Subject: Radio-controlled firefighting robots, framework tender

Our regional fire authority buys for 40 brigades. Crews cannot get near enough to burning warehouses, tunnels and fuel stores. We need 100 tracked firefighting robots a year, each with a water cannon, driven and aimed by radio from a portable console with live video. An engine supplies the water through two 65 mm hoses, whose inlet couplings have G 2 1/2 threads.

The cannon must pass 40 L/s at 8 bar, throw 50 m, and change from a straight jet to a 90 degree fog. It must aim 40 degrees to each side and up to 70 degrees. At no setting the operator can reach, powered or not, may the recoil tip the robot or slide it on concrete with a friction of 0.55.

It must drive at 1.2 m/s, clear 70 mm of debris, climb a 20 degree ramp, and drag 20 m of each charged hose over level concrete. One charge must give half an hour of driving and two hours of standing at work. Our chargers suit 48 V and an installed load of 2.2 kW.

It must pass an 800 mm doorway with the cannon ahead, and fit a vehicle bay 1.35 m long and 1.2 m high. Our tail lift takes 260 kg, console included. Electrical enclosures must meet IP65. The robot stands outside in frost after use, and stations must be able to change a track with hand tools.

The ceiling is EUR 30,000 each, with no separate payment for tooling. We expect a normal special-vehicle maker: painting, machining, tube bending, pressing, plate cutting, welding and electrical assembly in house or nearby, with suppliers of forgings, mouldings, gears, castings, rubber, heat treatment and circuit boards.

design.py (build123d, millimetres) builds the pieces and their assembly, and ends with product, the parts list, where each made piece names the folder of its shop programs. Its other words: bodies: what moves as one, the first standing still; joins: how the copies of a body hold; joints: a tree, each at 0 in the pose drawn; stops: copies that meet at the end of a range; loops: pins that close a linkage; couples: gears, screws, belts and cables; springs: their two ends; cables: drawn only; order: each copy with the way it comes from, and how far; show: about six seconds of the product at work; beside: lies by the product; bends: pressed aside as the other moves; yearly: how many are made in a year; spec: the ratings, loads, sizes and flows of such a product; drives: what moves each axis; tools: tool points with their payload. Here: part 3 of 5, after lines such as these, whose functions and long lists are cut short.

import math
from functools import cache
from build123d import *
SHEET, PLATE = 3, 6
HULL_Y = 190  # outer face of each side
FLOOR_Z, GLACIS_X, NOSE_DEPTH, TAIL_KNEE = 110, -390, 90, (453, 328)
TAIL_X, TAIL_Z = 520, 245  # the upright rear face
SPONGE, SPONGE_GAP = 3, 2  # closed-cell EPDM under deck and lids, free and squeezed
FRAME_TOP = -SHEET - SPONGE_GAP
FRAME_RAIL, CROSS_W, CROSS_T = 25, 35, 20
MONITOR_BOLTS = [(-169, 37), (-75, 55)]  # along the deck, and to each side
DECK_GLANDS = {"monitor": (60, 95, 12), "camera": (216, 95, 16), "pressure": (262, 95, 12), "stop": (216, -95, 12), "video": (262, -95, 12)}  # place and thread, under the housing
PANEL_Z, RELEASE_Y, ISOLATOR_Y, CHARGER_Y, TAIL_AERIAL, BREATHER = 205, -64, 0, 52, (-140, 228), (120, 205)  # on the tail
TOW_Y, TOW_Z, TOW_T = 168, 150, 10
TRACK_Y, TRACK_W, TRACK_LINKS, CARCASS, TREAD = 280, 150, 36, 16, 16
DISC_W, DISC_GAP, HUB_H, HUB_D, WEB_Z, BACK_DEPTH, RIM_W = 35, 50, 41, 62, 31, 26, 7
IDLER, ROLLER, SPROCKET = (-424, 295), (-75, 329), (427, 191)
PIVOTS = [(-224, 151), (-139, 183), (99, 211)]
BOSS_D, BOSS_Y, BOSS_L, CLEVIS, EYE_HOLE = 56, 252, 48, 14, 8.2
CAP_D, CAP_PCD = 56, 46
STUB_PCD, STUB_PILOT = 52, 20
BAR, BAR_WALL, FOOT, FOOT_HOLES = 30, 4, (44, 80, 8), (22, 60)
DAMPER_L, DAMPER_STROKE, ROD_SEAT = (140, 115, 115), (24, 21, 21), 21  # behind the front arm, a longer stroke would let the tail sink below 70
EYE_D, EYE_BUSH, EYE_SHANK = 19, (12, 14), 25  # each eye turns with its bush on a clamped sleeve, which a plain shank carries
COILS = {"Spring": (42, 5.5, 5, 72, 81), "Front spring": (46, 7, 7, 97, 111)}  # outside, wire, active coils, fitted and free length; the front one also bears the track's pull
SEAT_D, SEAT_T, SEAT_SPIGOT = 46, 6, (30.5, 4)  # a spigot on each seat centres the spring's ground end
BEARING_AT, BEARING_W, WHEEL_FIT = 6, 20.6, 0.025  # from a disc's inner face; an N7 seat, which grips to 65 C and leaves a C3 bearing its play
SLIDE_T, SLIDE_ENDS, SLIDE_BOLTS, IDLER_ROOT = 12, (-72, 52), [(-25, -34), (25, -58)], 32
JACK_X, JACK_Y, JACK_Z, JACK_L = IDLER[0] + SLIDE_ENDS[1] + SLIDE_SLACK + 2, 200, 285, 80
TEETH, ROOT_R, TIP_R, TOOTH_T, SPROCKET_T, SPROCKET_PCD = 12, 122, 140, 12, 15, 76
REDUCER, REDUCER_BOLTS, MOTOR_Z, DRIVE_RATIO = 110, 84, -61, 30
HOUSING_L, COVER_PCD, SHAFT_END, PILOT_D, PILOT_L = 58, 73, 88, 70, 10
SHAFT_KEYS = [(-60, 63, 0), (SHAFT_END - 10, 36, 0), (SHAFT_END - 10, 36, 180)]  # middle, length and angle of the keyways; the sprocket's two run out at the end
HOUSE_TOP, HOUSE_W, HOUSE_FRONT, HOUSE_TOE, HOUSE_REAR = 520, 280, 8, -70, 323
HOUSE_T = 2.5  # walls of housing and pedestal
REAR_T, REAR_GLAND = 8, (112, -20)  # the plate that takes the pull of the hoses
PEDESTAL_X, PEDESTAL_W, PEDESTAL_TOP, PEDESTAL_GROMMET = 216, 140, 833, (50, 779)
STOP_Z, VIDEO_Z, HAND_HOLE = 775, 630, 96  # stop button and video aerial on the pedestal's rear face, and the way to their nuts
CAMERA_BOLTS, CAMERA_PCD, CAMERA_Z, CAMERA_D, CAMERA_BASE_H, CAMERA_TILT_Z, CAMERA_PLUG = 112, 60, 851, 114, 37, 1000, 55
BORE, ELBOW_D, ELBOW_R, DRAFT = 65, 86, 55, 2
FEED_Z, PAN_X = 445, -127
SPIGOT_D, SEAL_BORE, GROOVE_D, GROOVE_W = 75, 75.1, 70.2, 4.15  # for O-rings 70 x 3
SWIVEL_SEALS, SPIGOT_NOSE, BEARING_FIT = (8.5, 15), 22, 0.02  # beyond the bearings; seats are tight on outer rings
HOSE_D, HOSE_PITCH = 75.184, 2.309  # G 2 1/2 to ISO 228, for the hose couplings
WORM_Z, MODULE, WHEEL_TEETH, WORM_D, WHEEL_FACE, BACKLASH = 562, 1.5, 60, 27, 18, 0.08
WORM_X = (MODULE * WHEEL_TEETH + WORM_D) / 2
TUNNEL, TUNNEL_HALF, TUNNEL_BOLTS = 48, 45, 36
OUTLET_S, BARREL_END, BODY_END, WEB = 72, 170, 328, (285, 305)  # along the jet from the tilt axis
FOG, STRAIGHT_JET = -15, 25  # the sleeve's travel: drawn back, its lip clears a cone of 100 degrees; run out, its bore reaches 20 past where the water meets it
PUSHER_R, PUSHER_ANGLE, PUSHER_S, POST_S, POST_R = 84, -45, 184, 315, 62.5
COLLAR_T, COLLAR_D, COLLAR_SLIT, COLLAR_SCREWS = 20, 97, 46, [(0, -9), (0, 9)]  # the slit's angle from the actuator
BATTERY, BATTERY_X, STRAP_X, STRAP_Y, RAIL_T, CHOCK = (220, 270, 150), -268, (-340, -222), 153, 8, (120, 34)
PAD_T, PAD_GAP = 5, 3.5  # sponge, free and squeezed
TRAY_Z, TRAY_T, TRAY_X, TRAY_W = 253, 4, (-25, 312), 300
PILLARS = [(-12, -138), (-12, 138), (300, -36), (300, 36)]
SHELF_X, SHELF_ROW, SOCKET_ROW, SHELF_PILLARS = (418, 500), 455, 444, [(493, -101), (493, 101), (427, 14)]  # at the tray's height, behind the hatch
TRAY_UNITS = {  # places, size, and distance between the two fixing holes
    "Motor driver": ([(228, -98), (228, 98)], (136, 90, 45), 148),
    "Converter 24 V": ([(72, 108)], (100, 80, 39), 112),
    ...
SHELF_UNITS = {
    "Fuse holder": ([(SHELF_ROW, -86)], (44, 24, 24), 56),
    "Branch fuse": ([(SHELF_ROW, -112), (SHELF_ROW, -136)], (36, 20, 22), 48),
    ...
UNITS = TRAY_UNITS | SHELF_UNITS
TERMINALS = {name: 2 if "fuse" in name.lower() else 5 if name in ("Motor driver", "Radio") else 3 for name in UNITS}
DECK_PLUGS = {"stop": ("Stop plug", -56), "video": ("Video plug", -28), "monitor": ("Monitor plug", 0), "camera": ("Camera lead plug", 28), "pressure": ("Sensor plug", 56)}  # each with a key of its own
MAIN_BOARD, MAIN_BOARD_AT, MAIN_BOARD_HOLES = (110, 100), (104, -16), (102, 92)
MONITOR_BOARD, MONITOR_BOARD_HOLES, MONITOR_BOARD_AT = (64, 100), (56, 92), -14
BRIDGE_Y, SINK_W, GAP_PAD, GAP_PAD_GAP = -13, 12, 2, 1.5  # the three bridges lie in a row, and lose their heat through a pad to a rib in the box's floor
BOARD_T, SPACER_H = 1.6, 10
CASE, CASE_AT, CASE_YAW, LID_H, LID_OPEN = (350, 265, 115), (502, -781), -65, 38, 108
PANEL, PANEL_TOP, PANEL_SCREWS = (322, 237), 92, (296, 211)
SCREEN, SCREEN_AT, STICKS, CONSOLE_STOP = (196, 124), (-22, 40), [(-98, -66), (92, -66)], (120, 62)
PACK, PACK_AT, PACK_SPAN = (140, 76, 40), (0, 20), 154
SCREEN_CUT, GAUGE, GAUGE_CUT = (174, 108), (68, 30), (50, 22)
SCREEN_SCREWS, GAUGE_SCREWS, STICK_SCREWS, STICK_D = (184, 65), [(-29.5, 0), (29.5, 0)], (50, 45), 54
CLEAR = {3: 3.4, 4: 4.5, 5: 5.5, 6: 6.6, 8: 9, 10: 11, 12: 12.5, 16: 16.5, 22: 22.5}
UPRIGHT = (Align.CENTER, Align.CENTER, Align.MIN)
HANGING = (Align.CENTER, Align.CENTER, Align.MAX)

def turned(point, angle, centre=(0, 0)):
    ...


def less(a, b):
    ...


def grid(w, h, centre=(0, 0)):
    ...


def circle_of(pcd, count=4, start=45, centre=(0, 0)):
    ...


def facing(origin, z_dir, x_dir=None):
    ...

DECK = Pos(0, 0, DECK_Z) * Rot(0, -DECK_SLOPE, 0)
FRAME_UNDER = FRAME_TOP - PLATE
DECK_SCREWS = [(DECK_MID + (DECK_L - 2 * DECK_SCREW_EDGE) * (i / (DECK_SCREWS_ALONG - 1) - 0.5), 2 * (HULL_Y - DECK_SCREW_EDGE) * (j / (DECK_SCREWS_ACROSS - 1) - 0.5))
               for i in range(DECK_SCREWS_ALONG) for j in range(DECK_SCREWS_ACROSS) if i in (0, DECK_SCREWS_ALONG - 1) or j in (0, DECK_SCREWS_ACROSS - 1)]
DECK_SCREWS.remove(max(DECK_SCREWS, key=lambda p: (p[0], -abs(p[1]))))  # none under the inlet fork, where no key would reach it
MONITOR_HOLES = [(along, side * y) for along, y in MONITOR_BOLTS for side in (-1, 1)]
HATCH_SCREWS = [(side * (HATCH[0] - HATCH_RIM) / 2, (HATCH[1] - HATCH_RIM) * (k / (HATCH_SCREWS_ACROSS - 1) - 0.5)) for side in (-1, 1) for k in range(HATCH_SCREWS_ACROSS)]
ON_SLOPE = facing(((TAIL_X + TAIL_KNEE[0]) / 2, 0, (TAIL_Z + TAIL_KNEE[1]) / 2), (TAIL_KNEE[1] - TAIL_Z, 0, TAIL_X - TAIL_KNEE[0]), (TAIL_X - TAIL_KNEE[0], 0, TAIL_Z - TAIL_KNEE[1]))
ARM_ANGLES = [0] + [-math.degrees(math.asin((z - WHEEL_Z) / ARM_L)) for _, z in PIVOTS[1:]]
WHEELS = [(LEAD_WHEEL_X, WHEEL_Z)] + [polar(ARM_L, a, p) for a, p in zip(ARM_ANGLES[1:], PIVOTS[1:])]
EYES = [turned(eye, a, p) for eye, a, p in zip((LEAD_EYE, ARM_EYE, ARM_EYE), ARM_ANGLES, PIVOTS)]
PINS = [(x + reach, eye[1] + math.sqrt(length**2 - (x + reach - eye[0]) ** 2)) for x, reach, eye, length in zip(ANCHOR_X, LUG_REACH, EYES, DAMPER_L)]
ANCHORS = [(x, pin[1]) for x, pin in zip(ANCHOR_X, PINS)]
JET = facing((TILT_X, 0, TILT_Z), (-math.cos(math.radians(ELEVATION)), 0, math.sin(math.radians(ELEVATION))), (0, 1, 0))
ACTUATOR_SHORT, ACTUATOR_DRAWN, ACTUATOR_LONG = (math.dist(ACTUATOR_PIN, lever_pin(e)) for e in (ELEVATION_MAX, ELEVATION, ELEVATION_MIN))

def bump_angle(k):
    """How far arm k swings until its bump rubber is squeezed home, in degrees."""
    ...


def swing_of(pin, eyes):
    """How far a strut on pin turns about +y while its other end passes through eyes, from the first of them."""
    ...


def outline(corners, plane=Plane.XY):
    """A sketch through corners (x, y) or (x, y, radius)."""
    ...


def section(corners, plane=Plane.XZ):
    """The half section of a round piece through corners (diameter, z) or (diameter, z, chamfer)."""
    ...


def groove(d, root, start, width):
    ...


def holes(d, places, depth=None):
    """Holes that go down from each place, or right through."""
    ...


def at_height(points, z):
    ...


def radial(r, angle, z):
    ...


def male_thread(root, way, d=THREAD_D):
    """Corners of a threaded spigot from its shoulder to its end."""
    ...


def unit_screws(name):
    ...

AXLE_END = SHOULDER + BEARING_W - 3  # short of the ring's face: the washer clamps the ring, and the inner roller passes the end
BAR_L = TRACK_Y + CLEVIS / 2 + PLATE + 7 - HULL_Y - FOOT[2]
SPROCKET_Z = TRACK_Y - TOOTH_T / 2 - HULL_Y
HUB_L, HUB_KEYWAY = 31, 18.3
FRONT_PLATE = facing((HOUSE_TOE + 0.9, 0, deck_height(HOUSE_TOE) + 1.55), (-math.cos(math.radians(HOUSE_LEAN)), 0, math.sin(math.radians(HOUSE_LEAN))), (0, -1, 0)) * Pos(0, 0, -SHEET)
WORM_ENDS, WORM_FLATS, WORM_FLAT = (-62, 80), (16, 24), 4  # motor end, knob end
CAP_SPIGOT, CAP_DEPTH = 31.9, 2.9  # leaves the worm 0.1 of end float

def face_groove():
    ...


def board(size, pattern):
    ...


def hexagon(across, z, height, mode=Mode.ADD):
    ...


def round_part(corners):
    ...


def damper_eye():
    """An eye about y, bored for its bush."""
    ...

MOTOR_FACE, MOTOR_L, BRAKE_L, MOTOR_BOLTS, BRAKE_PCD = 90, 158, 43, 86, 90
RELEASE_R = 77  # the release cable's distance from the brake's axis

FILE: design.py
def make_drive_brake():
    with BuildPart() as part:
        with BuildSketch(Plane.XY.offset(26)):
            Circle(57)
            Circle(53, mode=Mode.SUBTRACT)
            with Locations((5, 0)):
                Rectangle(120, 120, align=(Align.MIN, Align.CENTER), mode=Mode.SUBTRACT)
            add(outline([(-55, -6), (-55, 6), (-RELEASE_R - 6, 6, 5), (-RELEASE_R - 6, -6, 5)]))
        extrude(amount=8)
        with Locations(*[facing((0, side * 50, 30), (0, side, 0)) for side in (-1, 1)]):
            Cylinder(3, 5, align=UPRIGHT)
        extrude(outline([(-50, -8), (-50, 8), (-RELEASE_R - 8, 8, 6), (-RELEASE_R - 8, -8, 6)]), 4)
        with Locations((-RELEASE_R, 0, 4)):
            Cylinder(1, 22, align=UPRIGHT)
        revolve(section([(20.2, 0), (103, 0), (103, 12), (99, 12), (99, 16), (103, 16), (103, BRAKE_L, 2), (0, BRAKE_L), (0, 28), (20.2, 28)]), Axis.Z)
        holes(CLEAR[5], circle_of(BRAKE_PCD, 3))
    return part.part


def worm_socket(z, depth):
    with BuildSketch(Plane.XY.offset(z)) as sketch:
        Circle(5)
        with Locations((WORM_FLAT + 2, 0)):
            Rectangle(4, 12, mode=Mode.SUBTRACT)
    extrude(sketch.sketch, depth, mode=Mode.SUBTRACT)


def make_pan_motor():
    with BuildPart() as part:
        extrude(outline([(*grid(TUNNEL - 2, TUNNEL - 2)[k], 5) for k in (0, 1, 3, 2)]), 6)
        revolve(section([(26, -3), (CAP_SPIGOT, -3), (CAP_SPIGOT, 6), (42, 6), (42, 50), (40, 50), (40, 53), (43, 53), (43, 128, 3), (0, 128), (0, 28), (22.2, 28), (22.2, 18), (16.1, 18), (16.1, -1), (26, -1)]), Axis.Z)
        holes(16.1, [(0, 0, 18)], 20)
        face_groove()
        holes(CLEAR[4], at_height(grid(TUNNEL_BOLTS, TUNNEL_BOLTS), 6), 6)
    return part.part


def make_pan_motor_output():
    with BuildPart() as part:
        revolve(section([(0, 2), (16, 2), (16, 18.2), (22, 18.2), (22, 27.8), (0, 27.8)]), Axis.Z)
        worm_socket(2, -WORM_ENDS[0] - TUNNEL_HALF - 1)
    return part.part


ACTUATOR_MOTOR, ACTUATOR_ROD, ACTUATOR_NUT, TUBE_CAP = 33, 16, 20, 12  # the motor's distance from the rod, two diameters, and the length of the tube's cap


def gear_case(z, less_by=0.0):
    half, top = 15 - less_by, ACTUATOR_MOTOR + 16 - less_by
    return outline([(-half, -half, 4), (half, -half, 4), (half, top, 14), (-half, top, 14)], Plane.XY.offset(z))


def actuator_case(start, gear_end, end, cavity, motor_end):
    """Gear case with the seams of its covers, guide tube and motor can of a slim linear actuator along z; the motor lies beside it along y."""
    extrude(gear_case(start), gear_end - start)
    for z in (start + 4, gear_end - 6):
        extrude(gear_case(z) - gear_case(z, 0.6), 0.8, mode=Mode.SUBTRACT)
    extrude(outline([(*grid(26, 28)[k], 8) for k in (0, 1, 3, 2)], Plane.XY.offset(gear_end)), end - gear_end)
    add(Pos(0, ACTUATOR_MOTOR) * round_part([(0, gear_end), (29, gear_end), *groove(29, 28, motor_end - 9, 0.8), (29, motor_end, 1), (0, motor_end)]))
    with Locations(*[(side * 11, ACTUATOR_MOTOR / 2 + 1, gear_end) for side in (-1, 1)], *[(side * 11, ACTUATOR_MOTOR, motor_end) for side in (-1, 1)]):
        Cylinder(2.2, 2, align=UPRIGHT)  # heads of the screws of gear case and motor
    holes(ACTUATOR_ROD + 0.1, [(0, 0, end)], end - cavity[1])
    holes(ACTUATOR_NUT, [(0, 0, cavity[1])], cavity[1] - cavity[0])


def make_tube_cap():
    """Holds the wiper of an actuator's rod."""
    with BuildPart() as part:
        extrude(outline([(*grid(28, 30)[k], 9) for k in (0, 1, 3, 2)]), TUBE_CAP)
        chamfer(part.edges().group_by(Axis.Z)[-1], 1)
        holes(ACTUATOR_ROD + 0.1, [(0, 0)])
    return part.part


BOOT_L = 26


def make_motor_boot():
    return round_part([(0, 0), (17, 0), (17, 8), (8, BOOT_L), (0, BOOT_L)])


ROD_TAIL = 46  # from the rear pin to the closed actuator's nut, which stays clear of the gear case
TILT_TUBE_END, TILT_MOTOR_END = 166, 140


def make_tilt_actuator():
    with BuildPart() as part:
        actuator_case(14, 42, TILT_TUBE_END, (ROD_TAIL - 0.3, ROD_TAIL + ACTUATOR_LONG - ACTUATOR_SHORT + 8.3), TILT_MOTOR_END)
        with Locations((0, 0, 4)):
            Box(14, CLEVIS - 3, 11, align=UPRIGHT)
        damper_eye()
    return part.part


def make_tilt_rod():
    """From the rod's eye along z."""
    tail = ACTUATOR_SHORT - ROD_TAIL
    with BuildPart() as part:
        revolve(section([(0, 7), (12, 7), (12, 14), (ACTUATOR_ROD, 16), (ACTUATOR_ROD, tail - 8), (ACTUATOR_NUT - 0.1, tail - 8), (ACTUATOR_NUT - 0.1, tail), (0, tail)]), Axis.Z)
        Cylinder(10, CLEVIS - 0.4, rotation=(90, 0, 0))
        holes(12, [Rot(90, 0, 0)])
    return part.part


PUSHER_END, PUSHER_NUT = 272, 222


def make_nozzle_actuator():
    """x points away from the jet's axis; z is measured from the tilt axis."""
    screws = [facing((15, y, BARREL_END + COLLAR_T / 2), (1, 0, 0)) for _, y in COLLAR_SCREWS]
    with BuildPart() as part:
        actuator_case(PUSHER_S - 22, PUSHER_S + 16, PUSHER_END, (PUSHER_NUT + FOG, PUSHER_NUT + 8 + STRAIGHT_JET), PUSHER_END - 4)
        holes(CLEAR[5], screws)
        holes(9, screws, 5.5)
        with Locations((0, 0, PUSHER_S - 22)):
            Cylinder(9, 14, align=HANGING)
    return part.part


def make_nozzle_knob():
    end = PUSHER_S - 36
    return round_part([(0, end - 24), (34, end - 24, 3), *groove(34, 31, end - 14, 3), (34, end, 2), (0, end)])


def make_nozzle_rod():
    with BuildPart() as part:
        revolve(section([(0, PUSHER_NUT), (ACTUATOR_NUT - 0.1, PUSHER_NUT), (ACTUATOR_NUT - 0.1, PUSHER_NUT + 8), (ACTUATOR_ROD, PUSHER_NUT + 8), (ACTUATOR_ROD, POST_S - 15),
                         (11, POST_S - 12), (11, POST_S - 6), (0, POST_S - 6)]), Axis.Z)
        with Locations((0, 0, POST_S)):
            Cylinder(10, 12, rotation=(0, 90, 0))
        holes(8.1, [facing((0, 0, POST_S), (1, 0, 0))])
    return part.part


# ---- Hose couplings and camera ----------------------------------------------------------------------------------------
CLAPPER_PIN, CLAPPER_OPEN = (26.5, -24), 60  # above the axis and inside the fork


def make_hose_coupling():
    """65 mm claw coupling with a swing check: x is up, and z = 0 is its shoulder."""
    up, back = CLAPPER_PIN
    with BuildPart() as part:
        revolve(section([(48, -18), *male_thread(0, -1, HOSE_D)[::-1], (84, 0, 1), (84, 16), (82, 16), (82, 18), (84, 18), (84, 34), (92, 36), (92, 46), (104, 48), (104, 60, 2), (86, 60), (86, 50), (BORE, 50), (48, 10)]), Axis.Z)
        with PolarLocations(46, 4, 45):
            with Locations((0, 0, 38)):
                Box(10, 9, 24)
        with PolarLocations(47.5, 2, 90):
            with Locations((0, 0, 60)):
                Box(6, 24, 12, align=UPRIGHT)
                with Locations((-3, 0, 8)):
                    Box(8, 24, 4, align=UPRIGHT)
        with Locations(*[(up + 0.5, y, back - 3) for y in (-9, 9)]):
            Box(7, 4, -back - 14, align=UPRIGHT)
        holes(3.1, [facing((up, 0, back), (0, 1, 0))])
    return part.part


def make_drain_valve():  # empties the loop's low end
    with BuildPart() as part:
        revolve(section([(0, -12), (12, -12, 0.8), (12, 5), (30, 5), (30, 10, 2), (6, 10), (6, 8), (0, 8)]), Axis.Z)
        hexagon(19, 0, 5)
    return part.part


def make_inlet_drain():  # empties the inlet, which the clappers would keep full
    with BuildPart() as part:
        revolve(section([(0, -12), (12, -12, 0.8), (12, 0), (20, 0), (20, 8), (0, 8)]), Axis.Z)
        extrude(outline([(*grid(24, 24)[k], 2) for k in (0, 1, 3, 2)], Plane.XY.offset(8)), 24)
        holes(8, [(0, 0, 32)], 10)
    return part.part


def make_pressure_sensor():
    with BuildPart() as part:
        revolve(section([(0, -12), (12, -12, 0.8), (12, 6), (18, 6), (18, 26, 1), (12, 26), (12, 36, 1), (0, 36)]), Axis.Z)
        hexagon(19, 0, 6)
    return part.part


def make_clapper():
    up, back = CLAPPER_PIN
    with BuildPart() as part:
        revolve(section([(0, -21), (51, -21, 1), (51, -18), (0, -18)]), Axis.Z)
        extrude(outline([(8, -20), (up - 4, -20), (up + 2.5, back + 2, 1), (up + 2.5, back - 3, 2), (8, back + 1)], Plane.XZ), 6.8, both=True)
        with Locations((up, 0, back)):
            Cylinder(1.5, 22, rotation=(90, 0, 0))
    return part.part


BALL_Z, BALL_R, BALL_W, LENS_X = CAMERA_TILT_Z - CAMERA_Z, 56, 64, 50


def make_camera_base():
    with BuildPart() as part:
        revolve(section([(0, 0), (CAMERA_D, 0), *groove(CAMERA_D, CAMERA_D - 2, 24, 1.5), (CAMERA_D, CAMERA_BASE_H, 0.8), (40.1, CAMERA_BASE_H), (40.1, 28), (56, 28), (56, 20), (0, 20)]), Axis.Z)
        holes(5, [Pos(*p) * Rot(180, 0, 0) for p in circle_of(CAMERA_PCD)], 12)
        with Locations(radial(CAMERA_D / 2 - 4, CAMERA_PLUG, 13)):
            Box(24, 24, 7, align=UPRIGHT)
        holes(12, [radial(CAMERA_D / 2 + 3, CAMERA_PLUG, 13)], 10)
    return part.part


def make_camera_yoke():
    r = CAMERA_D / 2
    with BuildPart() as part:
        with BuildSketch(Plane.XZ):
            with BuildLine():
                Polyline((0, BALL_Z + r), (0, 20.2), (27.8, 20.2), (27.8, 27.8), (20, 27.8), (20, CAMERA_BASE_H + 0.6), (r, CAMERA_BASE_H + 0.6), (r, 62), (r - 0.8, 62.7), (r, 63.4), (r, BALL_Z))
                RadiusArc((r, BALL_Z), (0, BALL_Z + r), -r)
            make_face()
        revolve(axis=Axis.Z)
        extrude(outline([(-BALL_W / 2, BALL_Z - r - 4, 26), (BALL_W / 2, BALL_Z - r - 4, 26), (BALL_W / 2, BALL_Z + 70), (-BALL_W / 2, BALL_Z + 70)], Plane.YZ), 70, both=True, mode=Mode.SUBTRACT)
        with Locations((0, 0, BALL_Z)):
            Cylinder(10.05, BALL_W + 20, rotation=(90, 0, 0), mode=Mode.SUBTRACT)
        inside = Pos(0, 0, BALL_Z) * (Solid.make_sphere(r - 0.8) + Solid.make_cylinder(r - 0.8, BALL_Z, Plane.YX))
        for side in (-1, 1):  # seams of the side covers
            covers = [outline([(side * (36 + gap), BALL_Z - 56 + gap, 8 - gap), (side * 70, BALL_Z - 56 + gap), (side * 70, BALL_Z + 70), (side * (36 + gap), BALL_Z + 70)], Plane.YZ) for gap in (0, 0.8)]
            add(extrude(covers[0] - covers[1], 70, both=True, mode=Mode.PRIVATE) - inside, mode=Mode.SUBTRACT)
        holes(5, [facing((x, side * 60, BALL_Z + z), (0, side, 0)) for side in (-1, 1) for x, z in ((-30, -4), (30, -4), (-30, -44), (30, -44), (0, 30))], 15)
    return part.part


def make_camera_ball():
    with BuildPart() as part:
        Sphere(BALL_R, rotation=(90, 0, 0))
        Box(200, BALL_W - 1, 200, mode=Mode.INTERSECT)
        Cylinder(10, BALL_W + 19.6, rotation=(90, 0, 0))
        with Locations(facing((0, 0, 0), (-1, 0, 0))):  # the window's bezel
            Cylinder(25, LENS_X + 2, align=UPRIGHT)
        holes(44, [facing((-BALL_R, 0, 0), (-1, 0, 0))], BALL_R - LENS_X + 3)
        with Locations(LAMP_WINDOW):
            Box(12, 36, 10, align=UPRIGHT, mode=Mode.SUBTRACT)
    return part.part


LAMP_WINDOW = Rot(0, -44, 0) * Pos(0, 0, 49.5)


def make_camera_window():
    return round_part([(0, 0), (44, 0), (44, 3), (0, 3)])


def make_lamp_window():
    with BuildPart() as part:
        Box(12, 36, 3, align=UPRIGHT)
    return part.part


def make_camera_plug():
    return round_part([(0, -10), (12, -10), (12, 0), (20, 0), (20, 14, 1), (16, 14), (16, 36), (10, 48), (0, 48)])


# ---- Electric units ---------------------------------------------------------------------------------------------------
def make_battery():
    with BuildPart() as part:
        Box(*BATTERY, align=UPRIGHT)
        fillet(part.edges().filter_by(Axis.Z), 6)
        with Locations((BATTERY[0] / 2, 0, BATTERY[2] - 40)):
            Box(12, 50, 22, align=(Align.MIN, Align.CENTER, Align.CENTER))
    return part.part


def tray_unit(name, fins=0):
    """A potted unit on a base with two ears, with cooling fins and a row of terminals."""
    (_, (length, width, height), span), terminals = UNITS[name], TERMINALS[name]
    with BuildPart() as part:
        Box(span + 10, min(width, 30), 3, align=UPRIGHT)
        Box(length, width, height - 8, align=UPRIGHT)
        if fins:
            with Locations((8, 0, height - 8)):
                with GridLocations(0, (width - 4) / (fins - 1), 1, fins):
                    Box(length - 20, 2.5, 8, align=UPRIGHT)
        with Locations((7 - length / 2, 0, height - 8)):
            with GridLocations(0, (width - 6) / terminals, 1, terminals):
                Box(10, (width - 6) / terminals - 2, 8, align=UPRIGHT)
        holes(CLEAR[4], [(-span / 2, 0), (span / 2, 0)])
    return part.part


def panel_part(d, front, behind):
    """A round part with a thread for a panel nut: front gives the half section above the panel."""
    return round_part([(0, -behind), (d, -behind), (d, 0), *front])


def make_stop_button():
    return panel_part(22, [(29, 0), (29, 8), (20, 8), (20, 16), (38, 16, 1), (38, 23), (30, 28), (0, 30)], 34)


def make_isolator():
    with BuildPart() as part:
        add(panel_part(22, [(40, 0), (40, 8, 2), (0, 8)], 34))
        Box(36, 8, 24, align=UPRIGHT)
    return part.part


def make_brake_release():  # pulled out and given a quarter turn, it holds both brakes off
    with BuildPart() as part:
        add(panel_part(22, [(30, 0), (30, 5, 1), (10, 5), (10, 34), (0, 34)], 34))
        with Locations((0, 0, 34)):
            Cylinder(8, 80, rotation=(0, 90, 0))
    return part.part


def make_breather():
    return panel_part(12, [(17, 0), (17, 7, 1.5), (0, 7)], 12)


def make_key_switch():
    with BuildPart() as part:
        add(panel_part(16, [(22, 0), (22, 3), (19, 3), (19, 13, 1), (0, 13)], 18))
        extrude(outline([(-4, 12), (4, 12), (9, 22, 3), (9, 32, 5), (-9, 32, 5), (-9, 22, 3)], Plane.XZ), 1, both=True)
    return part.part


def aerial(length):
    return panel_part(6, [(12, 0), (12, 18), (8, 20), (8, length, 1.5), (0, length)], 12)


def elbow_aerial():
    with BuildPart() as part:
        add(panel_part(6, [(12, 0), (12, 20, 1), (0, 20)], 12))
        with Locations(Pos(0, 0, 13) * Rot(0, 90, 0)):
            Cylinder(4, 82, align=UPRIGHT)
    return part.part


def make_flag_aerial():
    with BuildPart() as part:
        add(aerial(50))
        extrude(outline([(-18, 46, 3), (18, 46, 3), (18, 92, 3), (-18, 92, 3)], Plane.YZ), 3, both=True)
    return part.part


def make_gap_pad():
    with BuildPart() as part:
        Box(MONITOR_BOARD[0] - 4, SINK_W, GAP_PAD, align=UPRIGHT)
    return part.part


def make_receiver():
    with BuildPart() as part:
        add(board(MONITOR_BOARD, MONITOR_BOARD_HOLES))
        Box(44, 70, 20, align=UPRIGHT)
    return part.part


# ---- Console: x runs to the operator's right and y away from the operator ---------------------------------------------
def case_shell(height):
    """Half of a moulded case, open at the top, with its rim, corner lugs and ribs."""
    w, d, _ = CASE
    with BuildPart() as part:
        with BuildSketch():
            RectangleRounded(w - 20, d - 20, 24)
        extrude(amount=height)
        fillet(part.edges().group_by(Axis.Z)[0], 12)
        with BuildSketch(Plane.XY.offset(height)):
            RectangleRounded(w, d, 32)
            with Locations(*[(side * (w / 2 - 38), -d / 2) for side in (-1, 1)]):
                RectangleRounded(40, 30, 6)
        extrude(amount=-9)
        with Locations(*[(side * x, y * (d / 2 - 8), 14) for side in (-1, 1) for x in (68, 80, 118) for y in (-1, 1)]):
            Box(5, 14, height - 16, align=UPRIGHT)
        with BuildSketch(Plane.XY.offset(4)):
            RectangleRounded(w - 27, d - 27, 20.5)
        extrude(amount=height, mode=Mode.SUBTRACT)
        holes(8, [(side * (w / 2 - 38), -d / 2 - 6) for side in (-1, 1)])
    return part.part


def case_seam(width):
    """The line of the tongue on the case's rim, and of the seal's groove in the lid."""
    w, d, _ = CASE
    with BuildSketch() as sketch:
        RectangleRounded(w - 17 + width, d - 17 + width, 24 + width / 2)
        RectangleRounded(w - 17 - width, d - 17 - width, 24 - width / 2, mode=Mode.SUBTRACT)
    return sketch.sketch


PACK_Z, PACK_SCREWS = 12, [(PACK_AT[0] + side * PACK_SPAN / 2, PACK_AT[1]) for side in (-1, 1)]


def make_console_case():
    w, d, h = CASE
    with BuildPart() as part:
        add(case_shell(h))
        with Locations(*at_height(grid(*PANEL_SCREWS), 3)):
            Cylinder(7, PANEL_TOP - SHEET - 3, align=UPRIGHT)
        holes(4, at_height(grid(*PANEL_SCREWS), PANEL_TOP - SHEET), 10)
        handle = [(-66, 66), (-66, 14, 18), (66, 14, 18), (66, 66), (54, 66), (54, 32, 8), (-54, 32, 8), (-54, 66)]
        extrude(outline(handle, Plane.XZ.offset(d / 2 - 11)), 24)
        with Locations(Pos(0, 11 - d / 2, 66) * Rot(90, 0, 0)):
            Cylinder(13, 8, align=UPRIGHT)
        with Locations((0, 8 - d / 2, h - 19)):  # name plate
            Box(124, 8, 22)
        with Locations(*[(side * 60, -d / 2, 66) for side in (-1, 1)]):  # the handle's knuckles
            Cylinder(11, 14, rotation=(0, 90, 0))
        with Locations(*[(x, d / 2 + 4, h) for x in (-100, 100)]):
            Cylinder(6.2, 101, rotation=(0, 90, 0), mode=Mode.SUBTRACT)
            Cylinder(6, 40, rotation=(0, 90, 0))
        with Locations(*[(x, d / 2 - 1, h - 6) for x in (-100, 100)]):
            Box(40, 6, 6)
        with Locations(*at_height(PACK_SCREWS, 3)):
            Cylinder(6, PACK_Z - 3, align=UPRIGHT)
        extrude(Pos(0, 0, h) * case_seam(2), 2)
        holes(4, at_height(PACK_SCREWS, PACK_Z), 8)
    return part.part


def make_console_lid():
    w, d, _ = CASE
    with BuildPart() as part:
        add(case_shell(LID_H))
        extrude(Pos(0, 0, LID_H) * case_seam(4), -2.5, mode=Mode.SUBTRACT)
        with Locations(*[(x, d / 2 + 4, LID_H) for x in (-135.1, -64.9, 64.9, 135.1)]):
            Cylinder(6, 30, rotation=(0, 90, 0))
        with Locations(*[(x, d / 2 + 4, LID_H) for x in (-100, 100)]):
            Cylinder(6.2, 40.2, rotation=(0, 90, 0), mode=Mode.SUBTRACT)
        corners = at_height(grid(w - 66, d - 66), 4)
        with Locations(*corners):  # bosses for a lid panel
            Cylinder(7, 12, align=UPRIGHT)
        holes(3, [(x, y, z + 12) for x, y, z in corners], 8)
        with Locations((0, 0, 4)):
            with GridLocations(0, 28, 1, 6):
                Box(w - 50, 3, 1, align=UPRIGHT)
        latch = outline([(8 - d / 2, 14), (-d / 2 - 20, 12), (-d / 2 - 46, 2, 2), (-d / 2 - 46, 16, 2), (-d / 2 - 38, 12), (-d / 2 - 24, 28, 3), (8 - d / 2, 28)], Plane.YZ)
        for side in (-1, 1):
            extrude(Pos(side * 99, 0, 0) * latch, 17, both=True)
    return part.part


def flush_unit(size, cutout, depth, screws):
    with BuildPart() as part:
        with BuildSketch():
            RectangleRounded(*size, 3)
        extrude(amount=4)
        with BuildSketch():
            RectangleRounded(cutout[0] - 0.4, cutout[1] - 0.4, 2)
        extrude(amount=-depth)
        with Locations((0, 0, 3)):
            Box(cutout[0] - 10, cutout[1] - 10, 1, align=UPRIGHT, mode=Mode.SUBTRACT)
        holes(CLEAR[3], screws)
    return part.part


def make_screen():
    with BuildPart() as part:
        add(flush_unit(SCREEN, SCREEN_CUT, 22, grid(*SCREEN_SCREWS)))
        with Locations(*[(side * SCREEN_CUT[0] / 2, 0, 4) for side in (-1, 1)]):  # seams of the two side strips
            Box(1, SCREEN[1], 1, align=HANGING, mode=Mode.SUBTRACT)
        with Locations((34, 6.5 - SCREEN[1] / 2, 4)):
            with GridLocations(8, 0, 6, 1):
                Cylinder(2, 0.8, align=UPRIGHT)
    return part.part


def make_joystick():
    """z = 0 is the panel's top; the flange lies under it."""
    with BuildPart() as part:
        revolve(section([(0, -30), (42, -30), (42, -SHEET), (STICK_D, -SHEET), (STICK_D, 5, 2), (42, 5), (36, 2), (16, 8), (5, 10), (5, 22), (10, 22), (10, 36, 2), (0, 36)]), Axis.Z)
        with BuildSketch(Plane.XY.offset(-SHEET)):
            RectangleRounded(STICK_SCREWS[0] + 8, STICK_SCREWS[1] + 10, 4)
        extrude(amount=-7)
        holes(3, grid(*STICK_SCREWS))
    return part.part


def make_selector():
    return panel_part(12, [(16, 0), (16, 2), (6, 2), (6, 5), (13, 5), (13, 26, 1), (0, 26)], 20)


def toggle_switch():
    return panel_part(6, [(10, 0), (10, 2), (6, 2), (6, 5), (2.4, 5), (3.2, 15, 0.8), (0, 15)], 18)


def make_console_pack():
    with BuildPart() as part:
        Box(*PACK, align=UPRIGHT)
        fillet(part.edges().filter_by(Axis.Z), 5)
        Box(PACK_SPAN + 12, 30, 3, align=UPRIGHT)
        holes(CLEAR[4], [(-PACK_SPAN / 2, 0), (PACK_SPAN / 2, 0)])
    return part.part


# ---- Where each copy stands, what moves with what, and the order of assembly ------------------------------------------
PLACES, BODIES, JOINS, JOINTS = {}, {"frame": []}, [], []
LOOPS, COUPLES, SPRINGS, STOPS, BENDS, DRIVES = [], [], [], [], [], []
UP, DOWN, FORWARD, REARWARD, LEFT, RIGHT = (0, 0, 1), (0, 0, -1), (-1, 0, 0), (1, 0, 0), (0, -1, 0), (0, 1, 0)
SIDES = {"left": -1, "right": 1}
FLIP = Rot(180, 0, 0)


def put(piece, *places, body="frame"):
    """Notes the copies of a piece, and gives their names."""
    names = []
    for place in places:
        PLACES.setdefault(piece, []).append(place)
        names.append(f"{piece}-{len(PLACES[piece])}")
    BODIES.setdefault(body, []).extend(names)
    return names


def place_of(copy):
    piece, _, number = copy.rpartition("-")
    return PLACES[piece][int(number) - 1]


def join(kind, some, others):
    JOINS.extend([a, b, kind] for a in some for b in others)


def point(place, *local):
    return [round(v, 4) for v in (place * Pos(*local or (0, 0, 0))).position]


def way(place, *local):
    return [round(v, 6) for v in (place * Pos(*local or (0, 0, 1))).position - place.position]


def step(names, direction=None, travel=None):
    """One step of the assembly; without a direction the copies come in along their own z."""
    return {"put": names, "from": list(direction or way(place_of(names[0]))), "travel": travel or 90}


def by_way(names, *moves):
    """A step whose way in bends: straight moves from the copies' place outward."""
    return {"put": names, "path": [list(move) for move in moves]}


def group(name, steps, direction, travel):
    return [{"group": name, "steps": steps}, {"put": ["@" + name], "from": list(direction), "travel": travel}]


def first(names):
    return {"put": names}


def stretched(names):
    """Rings and clips that are opened over their seats."""
    return {"put": names, "in_place": "opened"}


def hinge(name, on, at, axis, **more):
    JOINTS.append({"name": name, "type": "hinge", "on": on, "moves": name, "at": list(at), "axis": list(axis), **more})


def slide(name, on, at, axis, travel):
    JOINTS.append({"name": name, "type": "slide", "on": on, "moves": name, "at": list(at), "axis": list(axis), "range": list(travel)})


def outboard(side, spot, y=HULL_Y):
    """A place on one side of the robot, with z pointing away from the hull."""
    return facing((spot[0], side * y, spot[1]), (0, side, 0), (1, 0, 0))


def upright(y, thickness, spot=(0, 0), turn=0):
    """For a plate that is drawn as seen from the left, with its middle at y."""
    return facing((spot[0], y + thickness / 2, spot[1]), LEFT, (1, 0, 0)) * Rot(0, 0, turn)


def pattern(place, points, z=0):
    return [place * Pos(*p, z) for p in points]

def cheeks(side, spot, turn=0):
    return [upright(side * (TRACK_Y + out * (CLEVIS + PLATE) / 2), PLATE, spot, turn) for out in (-1, 1)]


def weld_hull():
    belly = put("Hull belly", Pos())
    sides = put("Hull side", *[upright(side * (HULL_Y - PLATE / 2), PLATE) for side in SIDES.values()])
    tail, frame = put("Hull tail", Pos()), put("Deck frame", DECK * Pos(0, 0, FRAME_UNDER))
    members = put("Cross member", *[DECK * Pos(along, 0, FRAME_UNDER - CROSS_T) for along, _ in MONITOR_BOLTS])
    rails = put("Battery rail", *[Pos(x, 0, FLOOR_Z + SHEET) for x in STRAP_X])
    lugs = put("Jack lug", *[facing((JACK_X + SLIDE_T * (side > 0), side * HULL_Y, JACK_Z), (-side, 0, 0), (0, 0, -1)) * Rot(0, 0, 180) for side in SIDES.values()])
    chocks = put("Battery stop", *[facing((BATTERY_X + end * (BATTERY[0] / 2 + 0.5), 0, FLOOR_Z + SHEET), (end, 0, 0), (0, end, 0)) for end in (-1, 1)])
    eyes = put("Tow eye", *[upright(side * TOW_Y, TOW_T, (TAIL_X, TOW_Z)) for side in SIDES.values()])
    join("weld", sides, belly + tail + frame)
    join("weld", belly, rails + chocks + tail + frame)
    join("weld", tail, frame + eyes)
    join("weld", frame + sides, members)
    steps = [first(belly), step(rails + chocks, UP, 250), step(sides[:1], LEFT), step(sides[1:], RIGHT)]
    blind_nuts = put("Blind nut M5", *pattern(ON_SLOPE * FLIP, HATCH_SCREWS, SHEET))
    join("press", tail, blind_nuts)
    steps += group("tail", [first(tail), step(blind_nuts, travel=10)], REARWARD, 200) + [step(eyes, REARWARD)]
    steps += group("deck frame", [first(frame), step(members, way(DECK, 0, 0, -1))], way(DECK), 100)
    for lug, plate, side in zip(lugs, sides, SIDES.values()):
        nuts = put("Nut M10", *[outboard(side, turned(p, 0, IDLER), HULL_Y - PLATE) * FLIP for p in SLIDE_BOLTS])  # so that a track is tensioned from outside
        join("weld", [plate], [lug] + nuts)
        steps += [step([lug], (0, side, 0)), step(nuts, travel=30)]
    return steps


def lower_drive(label, side):
    """Motor, brake and reducer go in through the deck frame as one unit."""
    at, wheel, rotor = outboard(side, SPROCKET), f"{label} sprocket", f"{label} rotor"
    face = at * Pos(-MOTOR_FACE, 0, MOTOR_Z) * Rot(0, -90, 0)
    reducer = put("Reducer", at) + put("Reducer output", at, body=wheel) + put("Reducer input", face, body=rotor)
    motor = put("Drive motor", face) + put("Drive rotor", face, body=rotor)
    brake = put("Drive brake", face * Pos(0, 0, MOTOR_L))
    hinge(wheel, "frame", point(at), RIGHT)
    hinge(rotor, "frame", point(face), REARWARD)
    COUPLES.append({"follows": rotor, "drive": wheel, "ratio": side * DRIVE_RATIO, "between": [reducer[2], reducer[1]], "unit": True})
    DRIVES.append({"joint": wheel, "by": motor, "rated": 88, "peak": 200, "speed": 600, "brake": True})
    steps = [first(reducer), step(motor), step(put("Cap screw M6x20", *pattern(face, grid(MOTOR_BOLTS, MOTOR_BOLTS), 10))), step(brake),
             step(put("Cap screw M5x50", *pattern(face, circle_of(BRAKE_PCD, 3), MOTOR_L + BRAKE_L)))]
    return [{"group": f"{label} drive", "steps": steps}, by_way([f"@{label} drive"], (0, -side * 26, 0), (-175, 0, 0), (0, 0, 300))]


def bearing(kind, place, inner_body, outer_body):
    """Inner and outer ring."""
    return put(f"Inner ring {kind}", place, body=inner_body) + put(f"Outer ring {kind}", place, body=outer_body)


def fit_sprocket(label, side):
    at, body, out, inward = outboard(side, SPROCKET), f"{label} sprocket", (0, side, 0), (0, -side, 0)
    housing, shaft = put("Bearing housing", at), put("Drive shaft", at, body=body)
    inner, outer = (bearing("6206", at * Pos(0, 0, z), body, "frame") for z in (2, 42))
    keys = [put(name, at * Rot(0, 0, angle) * Pos(11, 0, z), body=body) for name, (z, _, angle) in zip(("Key 8x7x63", "Key 8x7x28", "Key 8x7x28"), SHAFT_KEYS)]
    cover, seal = put("Seal cover", at * Pos(0, 0, HOUSING_L)), put("Shaft seal", at * Pos(0, 0, HOUSING_L + 3))
    hub, sprocket = put("Sprocket hub", at * Pos(0, 0, HOUSING_L), body=body), put("Sprocket", at * Pos(0, 0, SPROCKET_Z), body=body)
    join("press", shaft, inner[:1] + outer[:1])
    join("press", housing, inner[1:] + outer[1:])
    join("press", cover, seal)
    end, cap = HOUSING_L + HUB_L, SPROCKET_Z + SPROCKET_T
    steps = [step(housing), step(put("Cap screw M10x30", *pattern(at, grid(REDUCER_BOLTS, REDUCER_BOLTS), 10)))]
    steps += group(f"{label} shaft", [first(shaft), step(inner, inward, 140), step(outer, out), step(keys[0] + keys[1], REARWARD, 30), step(keys[2], FORWARD, 30)], out, 200)
    steps += [step(cover), step(put("Button screw M5x20", *pattern(at, circle_of(COVER_PCD, start=0), HOUSING_L + 10))), step(seal), step(hub),
              step(put("Shaft washer", at * Pos(0, 0, end), body=body)), step(put("Hex bolt M10x20", at * Pos(0, 0, end + 3), body=body)), step(sprocket),
              step(put("Sprocket cap", at * Pos(0, 0, cap), body=body)), step(put("Button screw M8x30", *pattern(at, circle_of(SPROCKET_PCD), cap + SHEET), body=body))]
    return steps, sprocket[0]


def close_hub(at, body):
    return [step(put("Hub cap", at, body=body)), step(put("Button screw M4x10", *pattern(at, circle_of(CAP_PCD), SHEET), body=body))]


def end_screw(at, body, washer="End washer"):
    return [step(put(washer, at, body=body)), step(put("Button screw M8x16", at * Pos(0, 0, 2.5), body=body))]


def fit_disc(piece, name, side, spot, out, axle, carrier, closed=True):
    """A disc with its bearing and circlip, on the outer (out = 1) or inner (-1) end of its axle. Gives the steps that press it on, those that shut its hub, and the disc."""
    at = facing((spot[0], side * (TRACK_Y + out * DISC_GAP / 2), spot[1]), (0, side * out, 0), (1, 0, 0))
    kind, circlip_name, washer = ("3205", "Idler circlip", "Idler washer") if piece == "Idler" else ("3204", "Bore circlip", "End washer")
    disc, rings = put(piece, at, body=name), bearing(kind, at * Pos(0, 0, BEARING_AT), carrier, name)
    clip = put(circlip_name, at * Pos(0, 0, BEARING_AT - 0.05) * FLIP, body=name)
    join("press", disc, rings[1:])
    join("press", axle, rings[:1])
    join("snap", disc, clip)
    hinge(name, carrier, point(at), RIGHT)
    back = way(at, 0, 0, -1)
    steps = group(name, [first(disc), step(rings, back, 40), step(clip, back, 30)], way(at) if closed else back, 60 if closed else 130)
    shut = end_screw(at * Pos(0, 0, BEARING_AT + BEARING_W), carrier, washer) + close_hub(at * Pos(0, 0, HUB_H), name) if closed else []
    return steps, shut, disc[0]


CLEVIS_OUT = CLEVIS / 2 + PLATE
ARM_HANG = (18, 12, 12)  # so many degrees below its place, an arm's damper clears the anchor's lugs


def eye_bush(side, spot, eye, body, pin_body, y=TRACK_Y):
    """The bush that is pressed into an eye, and the sleeve that its bolt clamps between the cheeks."""
    bush = put("Eye bush", outboard(side, spot, y - EYE_BUSH[0] / 2), body=body)
    join("press", [eye], bush)
    return [step(bush, travel=30), step(put("Eye sleeve", outboard(side, spot, y - CLEVIS / 2), body=pin_body), travel=30)]


def eye_bolt(side, spot, body, y=TRACK_Y):
    bolt = step(put("Eye bolt", outboard(side, spot, y + CLEVIS_OUT), body=body), travel=40)
    lock = put("Lock nut M6", outboard(side, spot, y - CLEVIS_OUT) * FLIP, body=body)
    return [bolt, step(lock, travel=14)]


def fit_anchor(label, side, k, discs):
    """A square bar on a foot, with the two lugs of a damper; the middle one also carries the roller."""
    at, out = outboard(side, ANCHORS[k]), (0, side, 0)
    root = at * Pos(0, 0, PLATE if k == 1 else FOOT[2])
    foot, bar = put("Roller foot" if k == 1 else "Anchor foot", at), put("Anchor bar", root)
    lugs = put("Roller cheek" if k == 1 else "Anchor lug", *cheeks(side, ANCHORS[k], 180 * (k == 0)))
    join("weld", bar, foot + lugs)
    plug = put("Tube plug", root * Pos(0, 0, BAR_L))
    join("press", bar, plug)
    steps = [first(foot), step(bar), step(lugs, FORWARD if k == 0 else REARWARD)]
    if k != 1:
        return group(f"{label} anchor {k + 1}", steps + [step(plug)], out, 120) + [step(put("Cap screw M6x14", *pattern(at, grid(*FOOT_HOLES), FOOT[2])), travel=20)]
    axle = put("Wheel axle", outboard(side, ROLLER, TRACK_Y))
    join("weld", axle, lugs)
    steps += [step(axle), step(plug)]
    hubs = []
    for end, name in ((-1, "inner"), (1, "outer")):
        more, shut, disc = fit_disc("Carrier roller", f"{label} {name} roller", side, ROLLER, end, axle, "frame")
        if end < 0:
            more[1] = by_way(more[1]["put"], (0, -side * (AXLE_END - DISC_GAP / 2 + 0.2), 0), (0, 0, 120))
        steps += more
        hubs += shut
        discs.append((f"{label} {name} roller", disc))
    return group(f"{label} anchor {k + 1}", steps + hubs, out, 160) + [by_way(put("Cap screw M6x12", *pattern(at * FLIP, grid(*FOOT_HOLES), PLATE)), (0, -side * 50, 0), (100, 0, 0), (0, 0, 250))]


def fit_arm(label, side, k, discs):
    """A swing arm with its damper and discs, on its stub. The boss is packed with grease, and shut by a V-ring and its cap.

    Both discs are pressed on at the bench while their hubs are open, so that the anvil bears on the axle's end. The arm then slides on hanging low, and swings up into its anchor."""
    station = f"{label} {('front', 'middle', 'rear')[k]}"
    arm, damper, rod, out = f"{station} arm", f"{station} damper", f"{station} damper rod", (0, side, 0)
    at, boss_at = outboard(side, PIVOTS[k]), outboard(side, PIVOTS[k], BOSS_Y)
    stub, seal = put("Pivot stub", at), put("Pivot seal", boss_at)
    join("press", stub, seal)
    steps = [step(stub, travel=120), step(put("Cap screw M6x14", *pattern(at, circle_of(STUB_PCD, start=0), 8)), travel=20), step(seal, travel=60)]
    boss, plates = put("Arm boss", boss_at, body=arm), put("Trailing plate" if k else "Leading plate", *cheeks(side, PIVOTS[k], ARM_ANGLES[k]), body=arm)
    axle = put("Wheel axle", outboard(side, WHEELS[k], TRACK_Y), body=arm)
    bushes = put("Pivot bush", boss_at * FLIP, boss_at * Pos(0, 0, BOSS_L - 10), body=arm)
    join("weld", plates, boss + axle)
    join("press", boss, bushes)
    swing = bump_angle(k)
    hinge(arm, "frame", point(at), LEFT if k else RIGHT, range=[0, swing])
    along = Vector(WHEELS[k][0] - PIVOTS[k][0], 0, WHEELS[k][1] - PIVOTS[k][1]).normalized()
    built = [first(boss), step(plates, tuple(along)), step(axle), step(bushes[:1]), step(bushes[1:])]
    wheels, hubs = [], []
    for end, name in ((-1, "inner"), (1, "outer")):
        more, shut, disc = fit_disc("Road wheel", f"{station} {name} wheel", side, WHEELS[k], end, axle, arm)
        wheels += more
        hubs += shut
        discs.append((f"{station} {name} wheel", disc))
    top, low = (Vector(x, side * TRACK_Y, z) for x, z in (PINS[k], EYES[k]))
    down = (low - top).normalized()
    top_at, low_at = facing(top, down, Vector(RIGHT).cross(down)), facing(low, -down, down.cross(Vector(RIGHT)))
    shell, plunger, bumper, kind = ("Damper", "Damper rod", "Bump rubber", "Spring") if k else ("Front damper", "Front damper rod", "Front bump rubber", "Front spring")
    unit = put(shell, top_at, body=damper) + put(plunger, low_at, body=rod)
    rubber = put(bumper, low_at * Pos(0, 0, ROD_SEAT), body=rod)
    low_seat = DAMPER_L[k] - ROD_SEAT
    top_seat = low_seat - COILS[kind][3]
    spring, collar = put(kind, top_at * Pos(0, 0, top_seat)), put("Preload nut", top_at * Pos(0, 0, top_seat - SEAT_T), body=damper)
    hinge(damper, "frame", point(top_at), RIGHT, range=swing_of(PINS[k], [turned(less(EYES[k], PIVOTS[k]), a, PIVOTS[k]) for a in (0, swing if k else -swing)]))
    slide(rod, damper, point(low_at), way(low_at), (0, DAMPER_STROKE[k]))
    LOOPS.append({"between": [rod, arm], "at": point(low_at), "axis": list(RIGHT)})
    SPRINGS.append({"copy": spring[0], "from": [damper, point(top_at, 0, 0, top_seat)], "to": [rod, point(top_at, 0, 0, low_seat)]})
    STOPS.extend([{"joint": arm, "at": 0, "between": unit}, {"joint": arm, "at": swing, "between": rubber + unit[:1]}])
    BENDS.append(rubber + unit[:1])
    end = boss_at * Pos(0, 0, BOSS_L)
    eyes = eye_bush(side, PINS[k], unit[0], damper, "frame") + eye_bush(side, EYES[k], unit[1], rod, arm)
    built += group(damper, [first(unit + rubber), step(spring, tuple(-down), 140), step(collar, tuple(-down), 45), *eyes], tuple(-down), 60)
    top_bolt, low_bolt = eye_bolt(side, PINS[k], "frame"), eye_bolt(side, EYES[k], arm)
    bench, mount = group(arm, built + low_bolt + wheels + hubs, out, 130)
    mount["turn"] = {"at": point(at), "axis": list(RIGHT if k else LEFT), "angle": ARM_HANG[k]}
    return steps + [bench, mount] + top_bolt + end_screw(end * Pos(0, 0, -7.8), "frame") + close_hub(end, arm)


def fit_front(label, side, discs):
    """The idler on its slide; the front arm goes on between its two discs."""
    out, base = (0, side, 0), outboard(side, IDLER)
    block, axle = put("Idler slide", upright(side * (HULL_Y + SLIDE_T / 2), SLIDE_T, IDLER)), put("Idler axle", outboard(side, IDLER, TRACK_Y))
    join("weld", block, axle)
    spots = [turned(p, 0, IDLER) for p in SLIDE_BOLTS]
    steps = group(f"{label} idler slide", [first(block), step(axle)], out, 150)
    steps += [step(put("Washer M10", *[outboard(side, p, HULL_Y + SLIDE_T) for p in spots])), step(put("Hex bolt M10x30", *[outboard(side, p, HULL_Y + SLIDE_T + 2) for p in spots]))]
    jack = lambda x: facing((x, side * JACK_Y, JACK_Z), REARWARD, UP)
    steps += group(f"{label} jack screw", [first(put("Hex bolt M8x80", jack(IDLER[0] + SLIDE_ENDS[1] + JACK_L))), step(put("Nut M8", jack(JACK_X + SLIDE_T)), FORWARD, 60)], REARWARD, 55)
    more, _, inner = fit_disc("Idler", f"{label} inner idler", side, IDLER, -1, axle, "frame", closed=False)
    steps += more + fit_arm(label, side, 0, discs) + [step(put("Idler spacer", outboard(side, IDLER, TRACK_Y)), travel=100)]
    more, shut, outer = fit_disc("Idler", f"{label} outer idler", side, IDLER, 1, axle, "frame")
    discs += [(f"{label} inner idler", inner), (f"{label} outer idler", outer)]
    return steps + more + shut


def fit_suspension(label, side, discs):
    steps = [s for k in range(len(ANCHORS)) for s in fit_anchor(label, side, k, discs)]
    return steps + fit_front(label, side, discs) + fit_arm(label, side, 1, discs) + fit_arm(label, side, 2, discs)


def fit_track(label, side, discs):
    steps, sprocket = fit_sprocket(label, side)
    track = put("Track", upright(side * TRACK_Y, 0))
    COUPLES.extend({"follows": name, "drive": f"{label} sprocket", "between": [disc, sprocket], "belt": track[0]} for name, disc in discs)
    return steps + [{"put": track, "in_place": "wound"}]  # with the idler slid back, the belt has 50 mm to spare, and its horns need 43 to pass over the idler last


PAD_Z = FLOOR_Z + SHEET + RAIL_T
TRAY_TOP = TRAY_Z + TRAY_T
ON_TAIL = lambda y, z=PANEL_Z: facing((TAIL_X, y, z), REARWARD, UP)


def mount_board(piece, at, holes_apart, body="frame"):
    spots = grid(*holes_apart)
    return [step(put("Board spacer", *pattern(at, spots), body=body)), step(put(piece, at * Pos(0, 0, SPACER_H), body=body)),
            step(put("Cap screw M3x8", *pattern(at, spots, SPACER_H + BOARD_T), body=body))]


def sealed_screws(name, places, body="frame"):
    return [step(put("Bonded seal", *places, body=body)), step(put(name, *[place * Pos(0, 0, 1) for place in places], body=body))]


def fit_battery():
    """The pack goes in and out through the deck frame's front opening, with all else in place."""
    pads = put("Battery pad", *[Pos(x, 0, PAD_Z) for x in STRAP_X])
    rails = [f"Battery rail-{k + 1}" for k in range(len(STRAP_X))]
    battery_z = PAD_Z + PAD_GAP
    battery = put("Battery", Pos(BATTERY_X, 0, battery_z))
    steps = [step(pads, UP, 250), by_way(battery, (0, 0, 28), (-44, 0, 0), (0, 0, 250))]
    for x, pad, rail in zip(STRAP_X, pads, rails):
        strap, top = put("Battery strap", Pos(x, 0, PAD_Z)), put("Battery pad", Pos(x, 0, battery_z + BATTERY[2] + PAD_GAP - PAD_T))
        join("glue", [pad], [rail])
        join("glue", top, strap)
        steps += group(f"strap at {x}", [first(strap), step(top, DOWN, 180)], UP, 260)
    steps.append(step(put("Cap screw M6x10", *[Pos(x, y, PAD_Z + SHEET) for x in STRAP_X for y in (-STRAP_Y, STRAP_Y)])))
    return steps


def mount_units(units):
    steps = [step(put(name, *pattern(Pos(), places, TRAY_TOP))) for name, (places, _, _) in units.items()]
    return steps + [step(put("Cap screw M4x8", *pattern(Pos(), [p for name in units for p in unit_screws(name)], TRAY_TOP + 3)))]


def fit_shelf():
    """Every fuse, the monitor's relay and the sockets of the deck's leads; it slides into the tail on its pillars."""
    shelf = [first(put("Shelf", Pos(0, 0, TRAY_Z))), step(put("Pillar", *pattern(Pos(), SHELF_PILLARS, FLOOR_Z + SHEET)), DOWN), step(put("Button screw M6x14", *pattern(Pos(), SHELF_PILLARS, TRAY_TOP))),
             step([put(name, Pos(SOCKET_ROW, y, TRAY_TOP))[0] for name, y in DECK_PLUGS.values()]), *mount_units(SHELF_UNITS)]
    return [{"group": "shelf", "steps": shelf}, by_way(["@shelf"], (0, 0, 2), (-250, 0, 0), (0, 0, 300)), *sealed_screws("Button screw M6x14", [Pos(*p, FLOOR_Z) * FLIP for p in SHELF_PILLARS])]


def fit_tray():
    steps = [step(put("Pillar", *pattern(Pos(), PILLARS, FLOOR_Z + SHEET)), travel=280), *sealed_screws("Button screw M6x14", [Pos(*p, FLOOR_Z) * FLIP for p in PILLARS])]
    tray = [first(put("Tray", Pos(0, 0, TRAY_Z))), *mount_units(TRAY_UNITS), *mount_board("Main board", Pos(*MAIN_BOARD_AT, TRAY_TOP), MAIN_BOARD_HOLES)]
    return steps + group("tray", tray, UP, 150) + [step(put("Button screw M6x14", *pattern(Pos(), PILLARS, TRAY_TOP)))]


PANEL_THREADS = {"Stop button": 22, "Isolator": 22, "Charge socket": 22, "Brake release": 22, "Breather": 12, "Key switch": 16, "Power button": 16, "Selector": 12, "Console socket": 12,
                 "Jet switch": 6, "Lamp switch": 6, "Tail aerial": 6, "Pedestal aerial": 6, "Box aerial": 6, "Console aerial": 6, "Video aerial": 6}


def panel_nuts(fittings, wall=SHEET, body="frame"):
    return [put(f"Panel nut M{PANEL_THREADS[copy.rpartition('-')[0]]}", place_of(copy) * Pos(0, 0, -wall) * FLIP, body=body)[0] for copy in fittings]


def fit_tail():
    fittings = put("Brake release", ON_TAIL(RELEASE_Y) * Rot(0, 0, 90)) + put("Isolator", ON_TAIL(ISOLATOR_Y)) + put("Charge socket", ON_TAIL(CHARGER_Y))
    fittings += put("Tail aerial", ON_TAIL(*TAIL_AERIAL)) + put("Breather", ON_TAIL(*BREATHER))
    return [step(fittings), by_way(panel_nuts(fittings), (-260, 0, 0), (0, 0, 200))]


SENSOR_GLAND = facing((HOUSE_REAR, REAR_GLAND[0], FEED_Z + REAR_GLAND[1]), REARWARD)


def close_deck():
    """The deck's five leads are laid toward the tail as it is lowered, and plugged in through the hatch. It comes off again only to renew the battery or a drive."""
    normal = way(DECK)
    deck, housing = put("Deck", DECK * Pos(0, 0, -SHEET)), put("Housing", Pos())
    front, rear = put("Housing front", FRONT_PLATE), put("Housing rear", facing((HOUSE_REAR - REAR_T, 0, FEED_Z), REARWARD, RIGHT))
    pedestal, top = put("Pedestal", Pos(PEDESTAL_X, 0, HOUSE_TOP)), put("Pedestal top", Pos(PEDESTAL_X, 0, PEDESTAL_TOP - PLATE))
    back = lambda z: facing((PEDESTAL_X + PEDESTAL_W / 2, 0, z), REARWARD, UP)
    fittings = put("Stop button", back(STOP_Z)) + put("Pedestal aerial", back(VIDEO_Z))
    eyelet = put("Pedestal grommet", facing((PEDESTAL_X + PEDESTAL_GROMMET[0], PEDESTAL_W / 2, PEDESTAL_GROMMET[1]), RIGHT))
    join("weld", housing, deck + front + rear + pedestal)
    join("weld", deck, rear)
    join("weld", pedestal, top)
    join("snap", pedestal, eyelet)
    built = [first(housing), step(rear, DOWN, 160), step(front, FORWARD, 120), step(deck, way(DECK, 0, 0, -1)), step(pedestal), step(top), step(put("Gland", SENSOR_GLAND), travel=20), step(eyelet, travel=20)]
    for along, y, d in DECK_GLANDS.values():
        at = DECK * Pos(along, y)
        built += [by_way(put("Gland" if d == 12 else "Camera gland", at), tuple(Vector(normal) * 12), (0, -y / 2, 0), (-along - 120, 0, 0)), step(put(f"Gland nut M{d}", at * Pos(0, 0, -SHEET) * FLIP), travel=20)]
    built += [step(fittings), by_way(panel_nuts(fittings, HOUSE_T), (-50, 0, 0), (0, 0, 240))]
    seal = [step(put("Deck gasket", DECK * Pos(0, 0, -SHEET - (SPONGE_GAP + SPONGE) / 2))), step(put("Gasket ring", *pattern(DECK, DECK_SCREWS, FRAME_TOP)) + put("Washer M10", *pattern(DECK, MONITOR_HOLES, FRAME_TOP)))]
    return [*seal, *group("deck", built, normal, 150), step(put("Flange screw M6x12", *pattern(DECK, DECK_SCREWS)), travel=20)]


def close_hatch():
    return [step(put("Hatch gasket", ON_SLOPE * Pos(0, 0, (SPONGE_GAP - SPONGE) / 2)), travel=30), step(put("Gasket ring", *pattern(ON_SLOPE, HATCH_SCREWS)), travel=20),
            step(put("Hatch", ON_SLOPE * Pos(0, 0, SPONGE_GAP)), travel=30), step(put("Button screw M5x12", *pattern(ON_SLOPE, HATCH_SCREWS, SPONGE_GAP + SHEET)), travel=20)]


def seals(at, seat_end, body):
    """Circlip and O-rings of a swivel's spigot."""
    clip = put("Spigot circlip", at * Pos(0, 0, seat_end + 0.05), body=body)
    return clip, put("O-ring 70x3", *[at * Pos(0, 0, seat_end + z + GROOVE_W / 2) for z in SWIVEL_SEALS], body=body)


PAN = Pos(PAN_X, 0, 0)
WORM = facing((PAN_X + WORM_X, 0, WORM_Z), LEFT, (1, 0, 0))
TILT = JET * Rot(0, 90, 0)  # z runs along the tilt axis
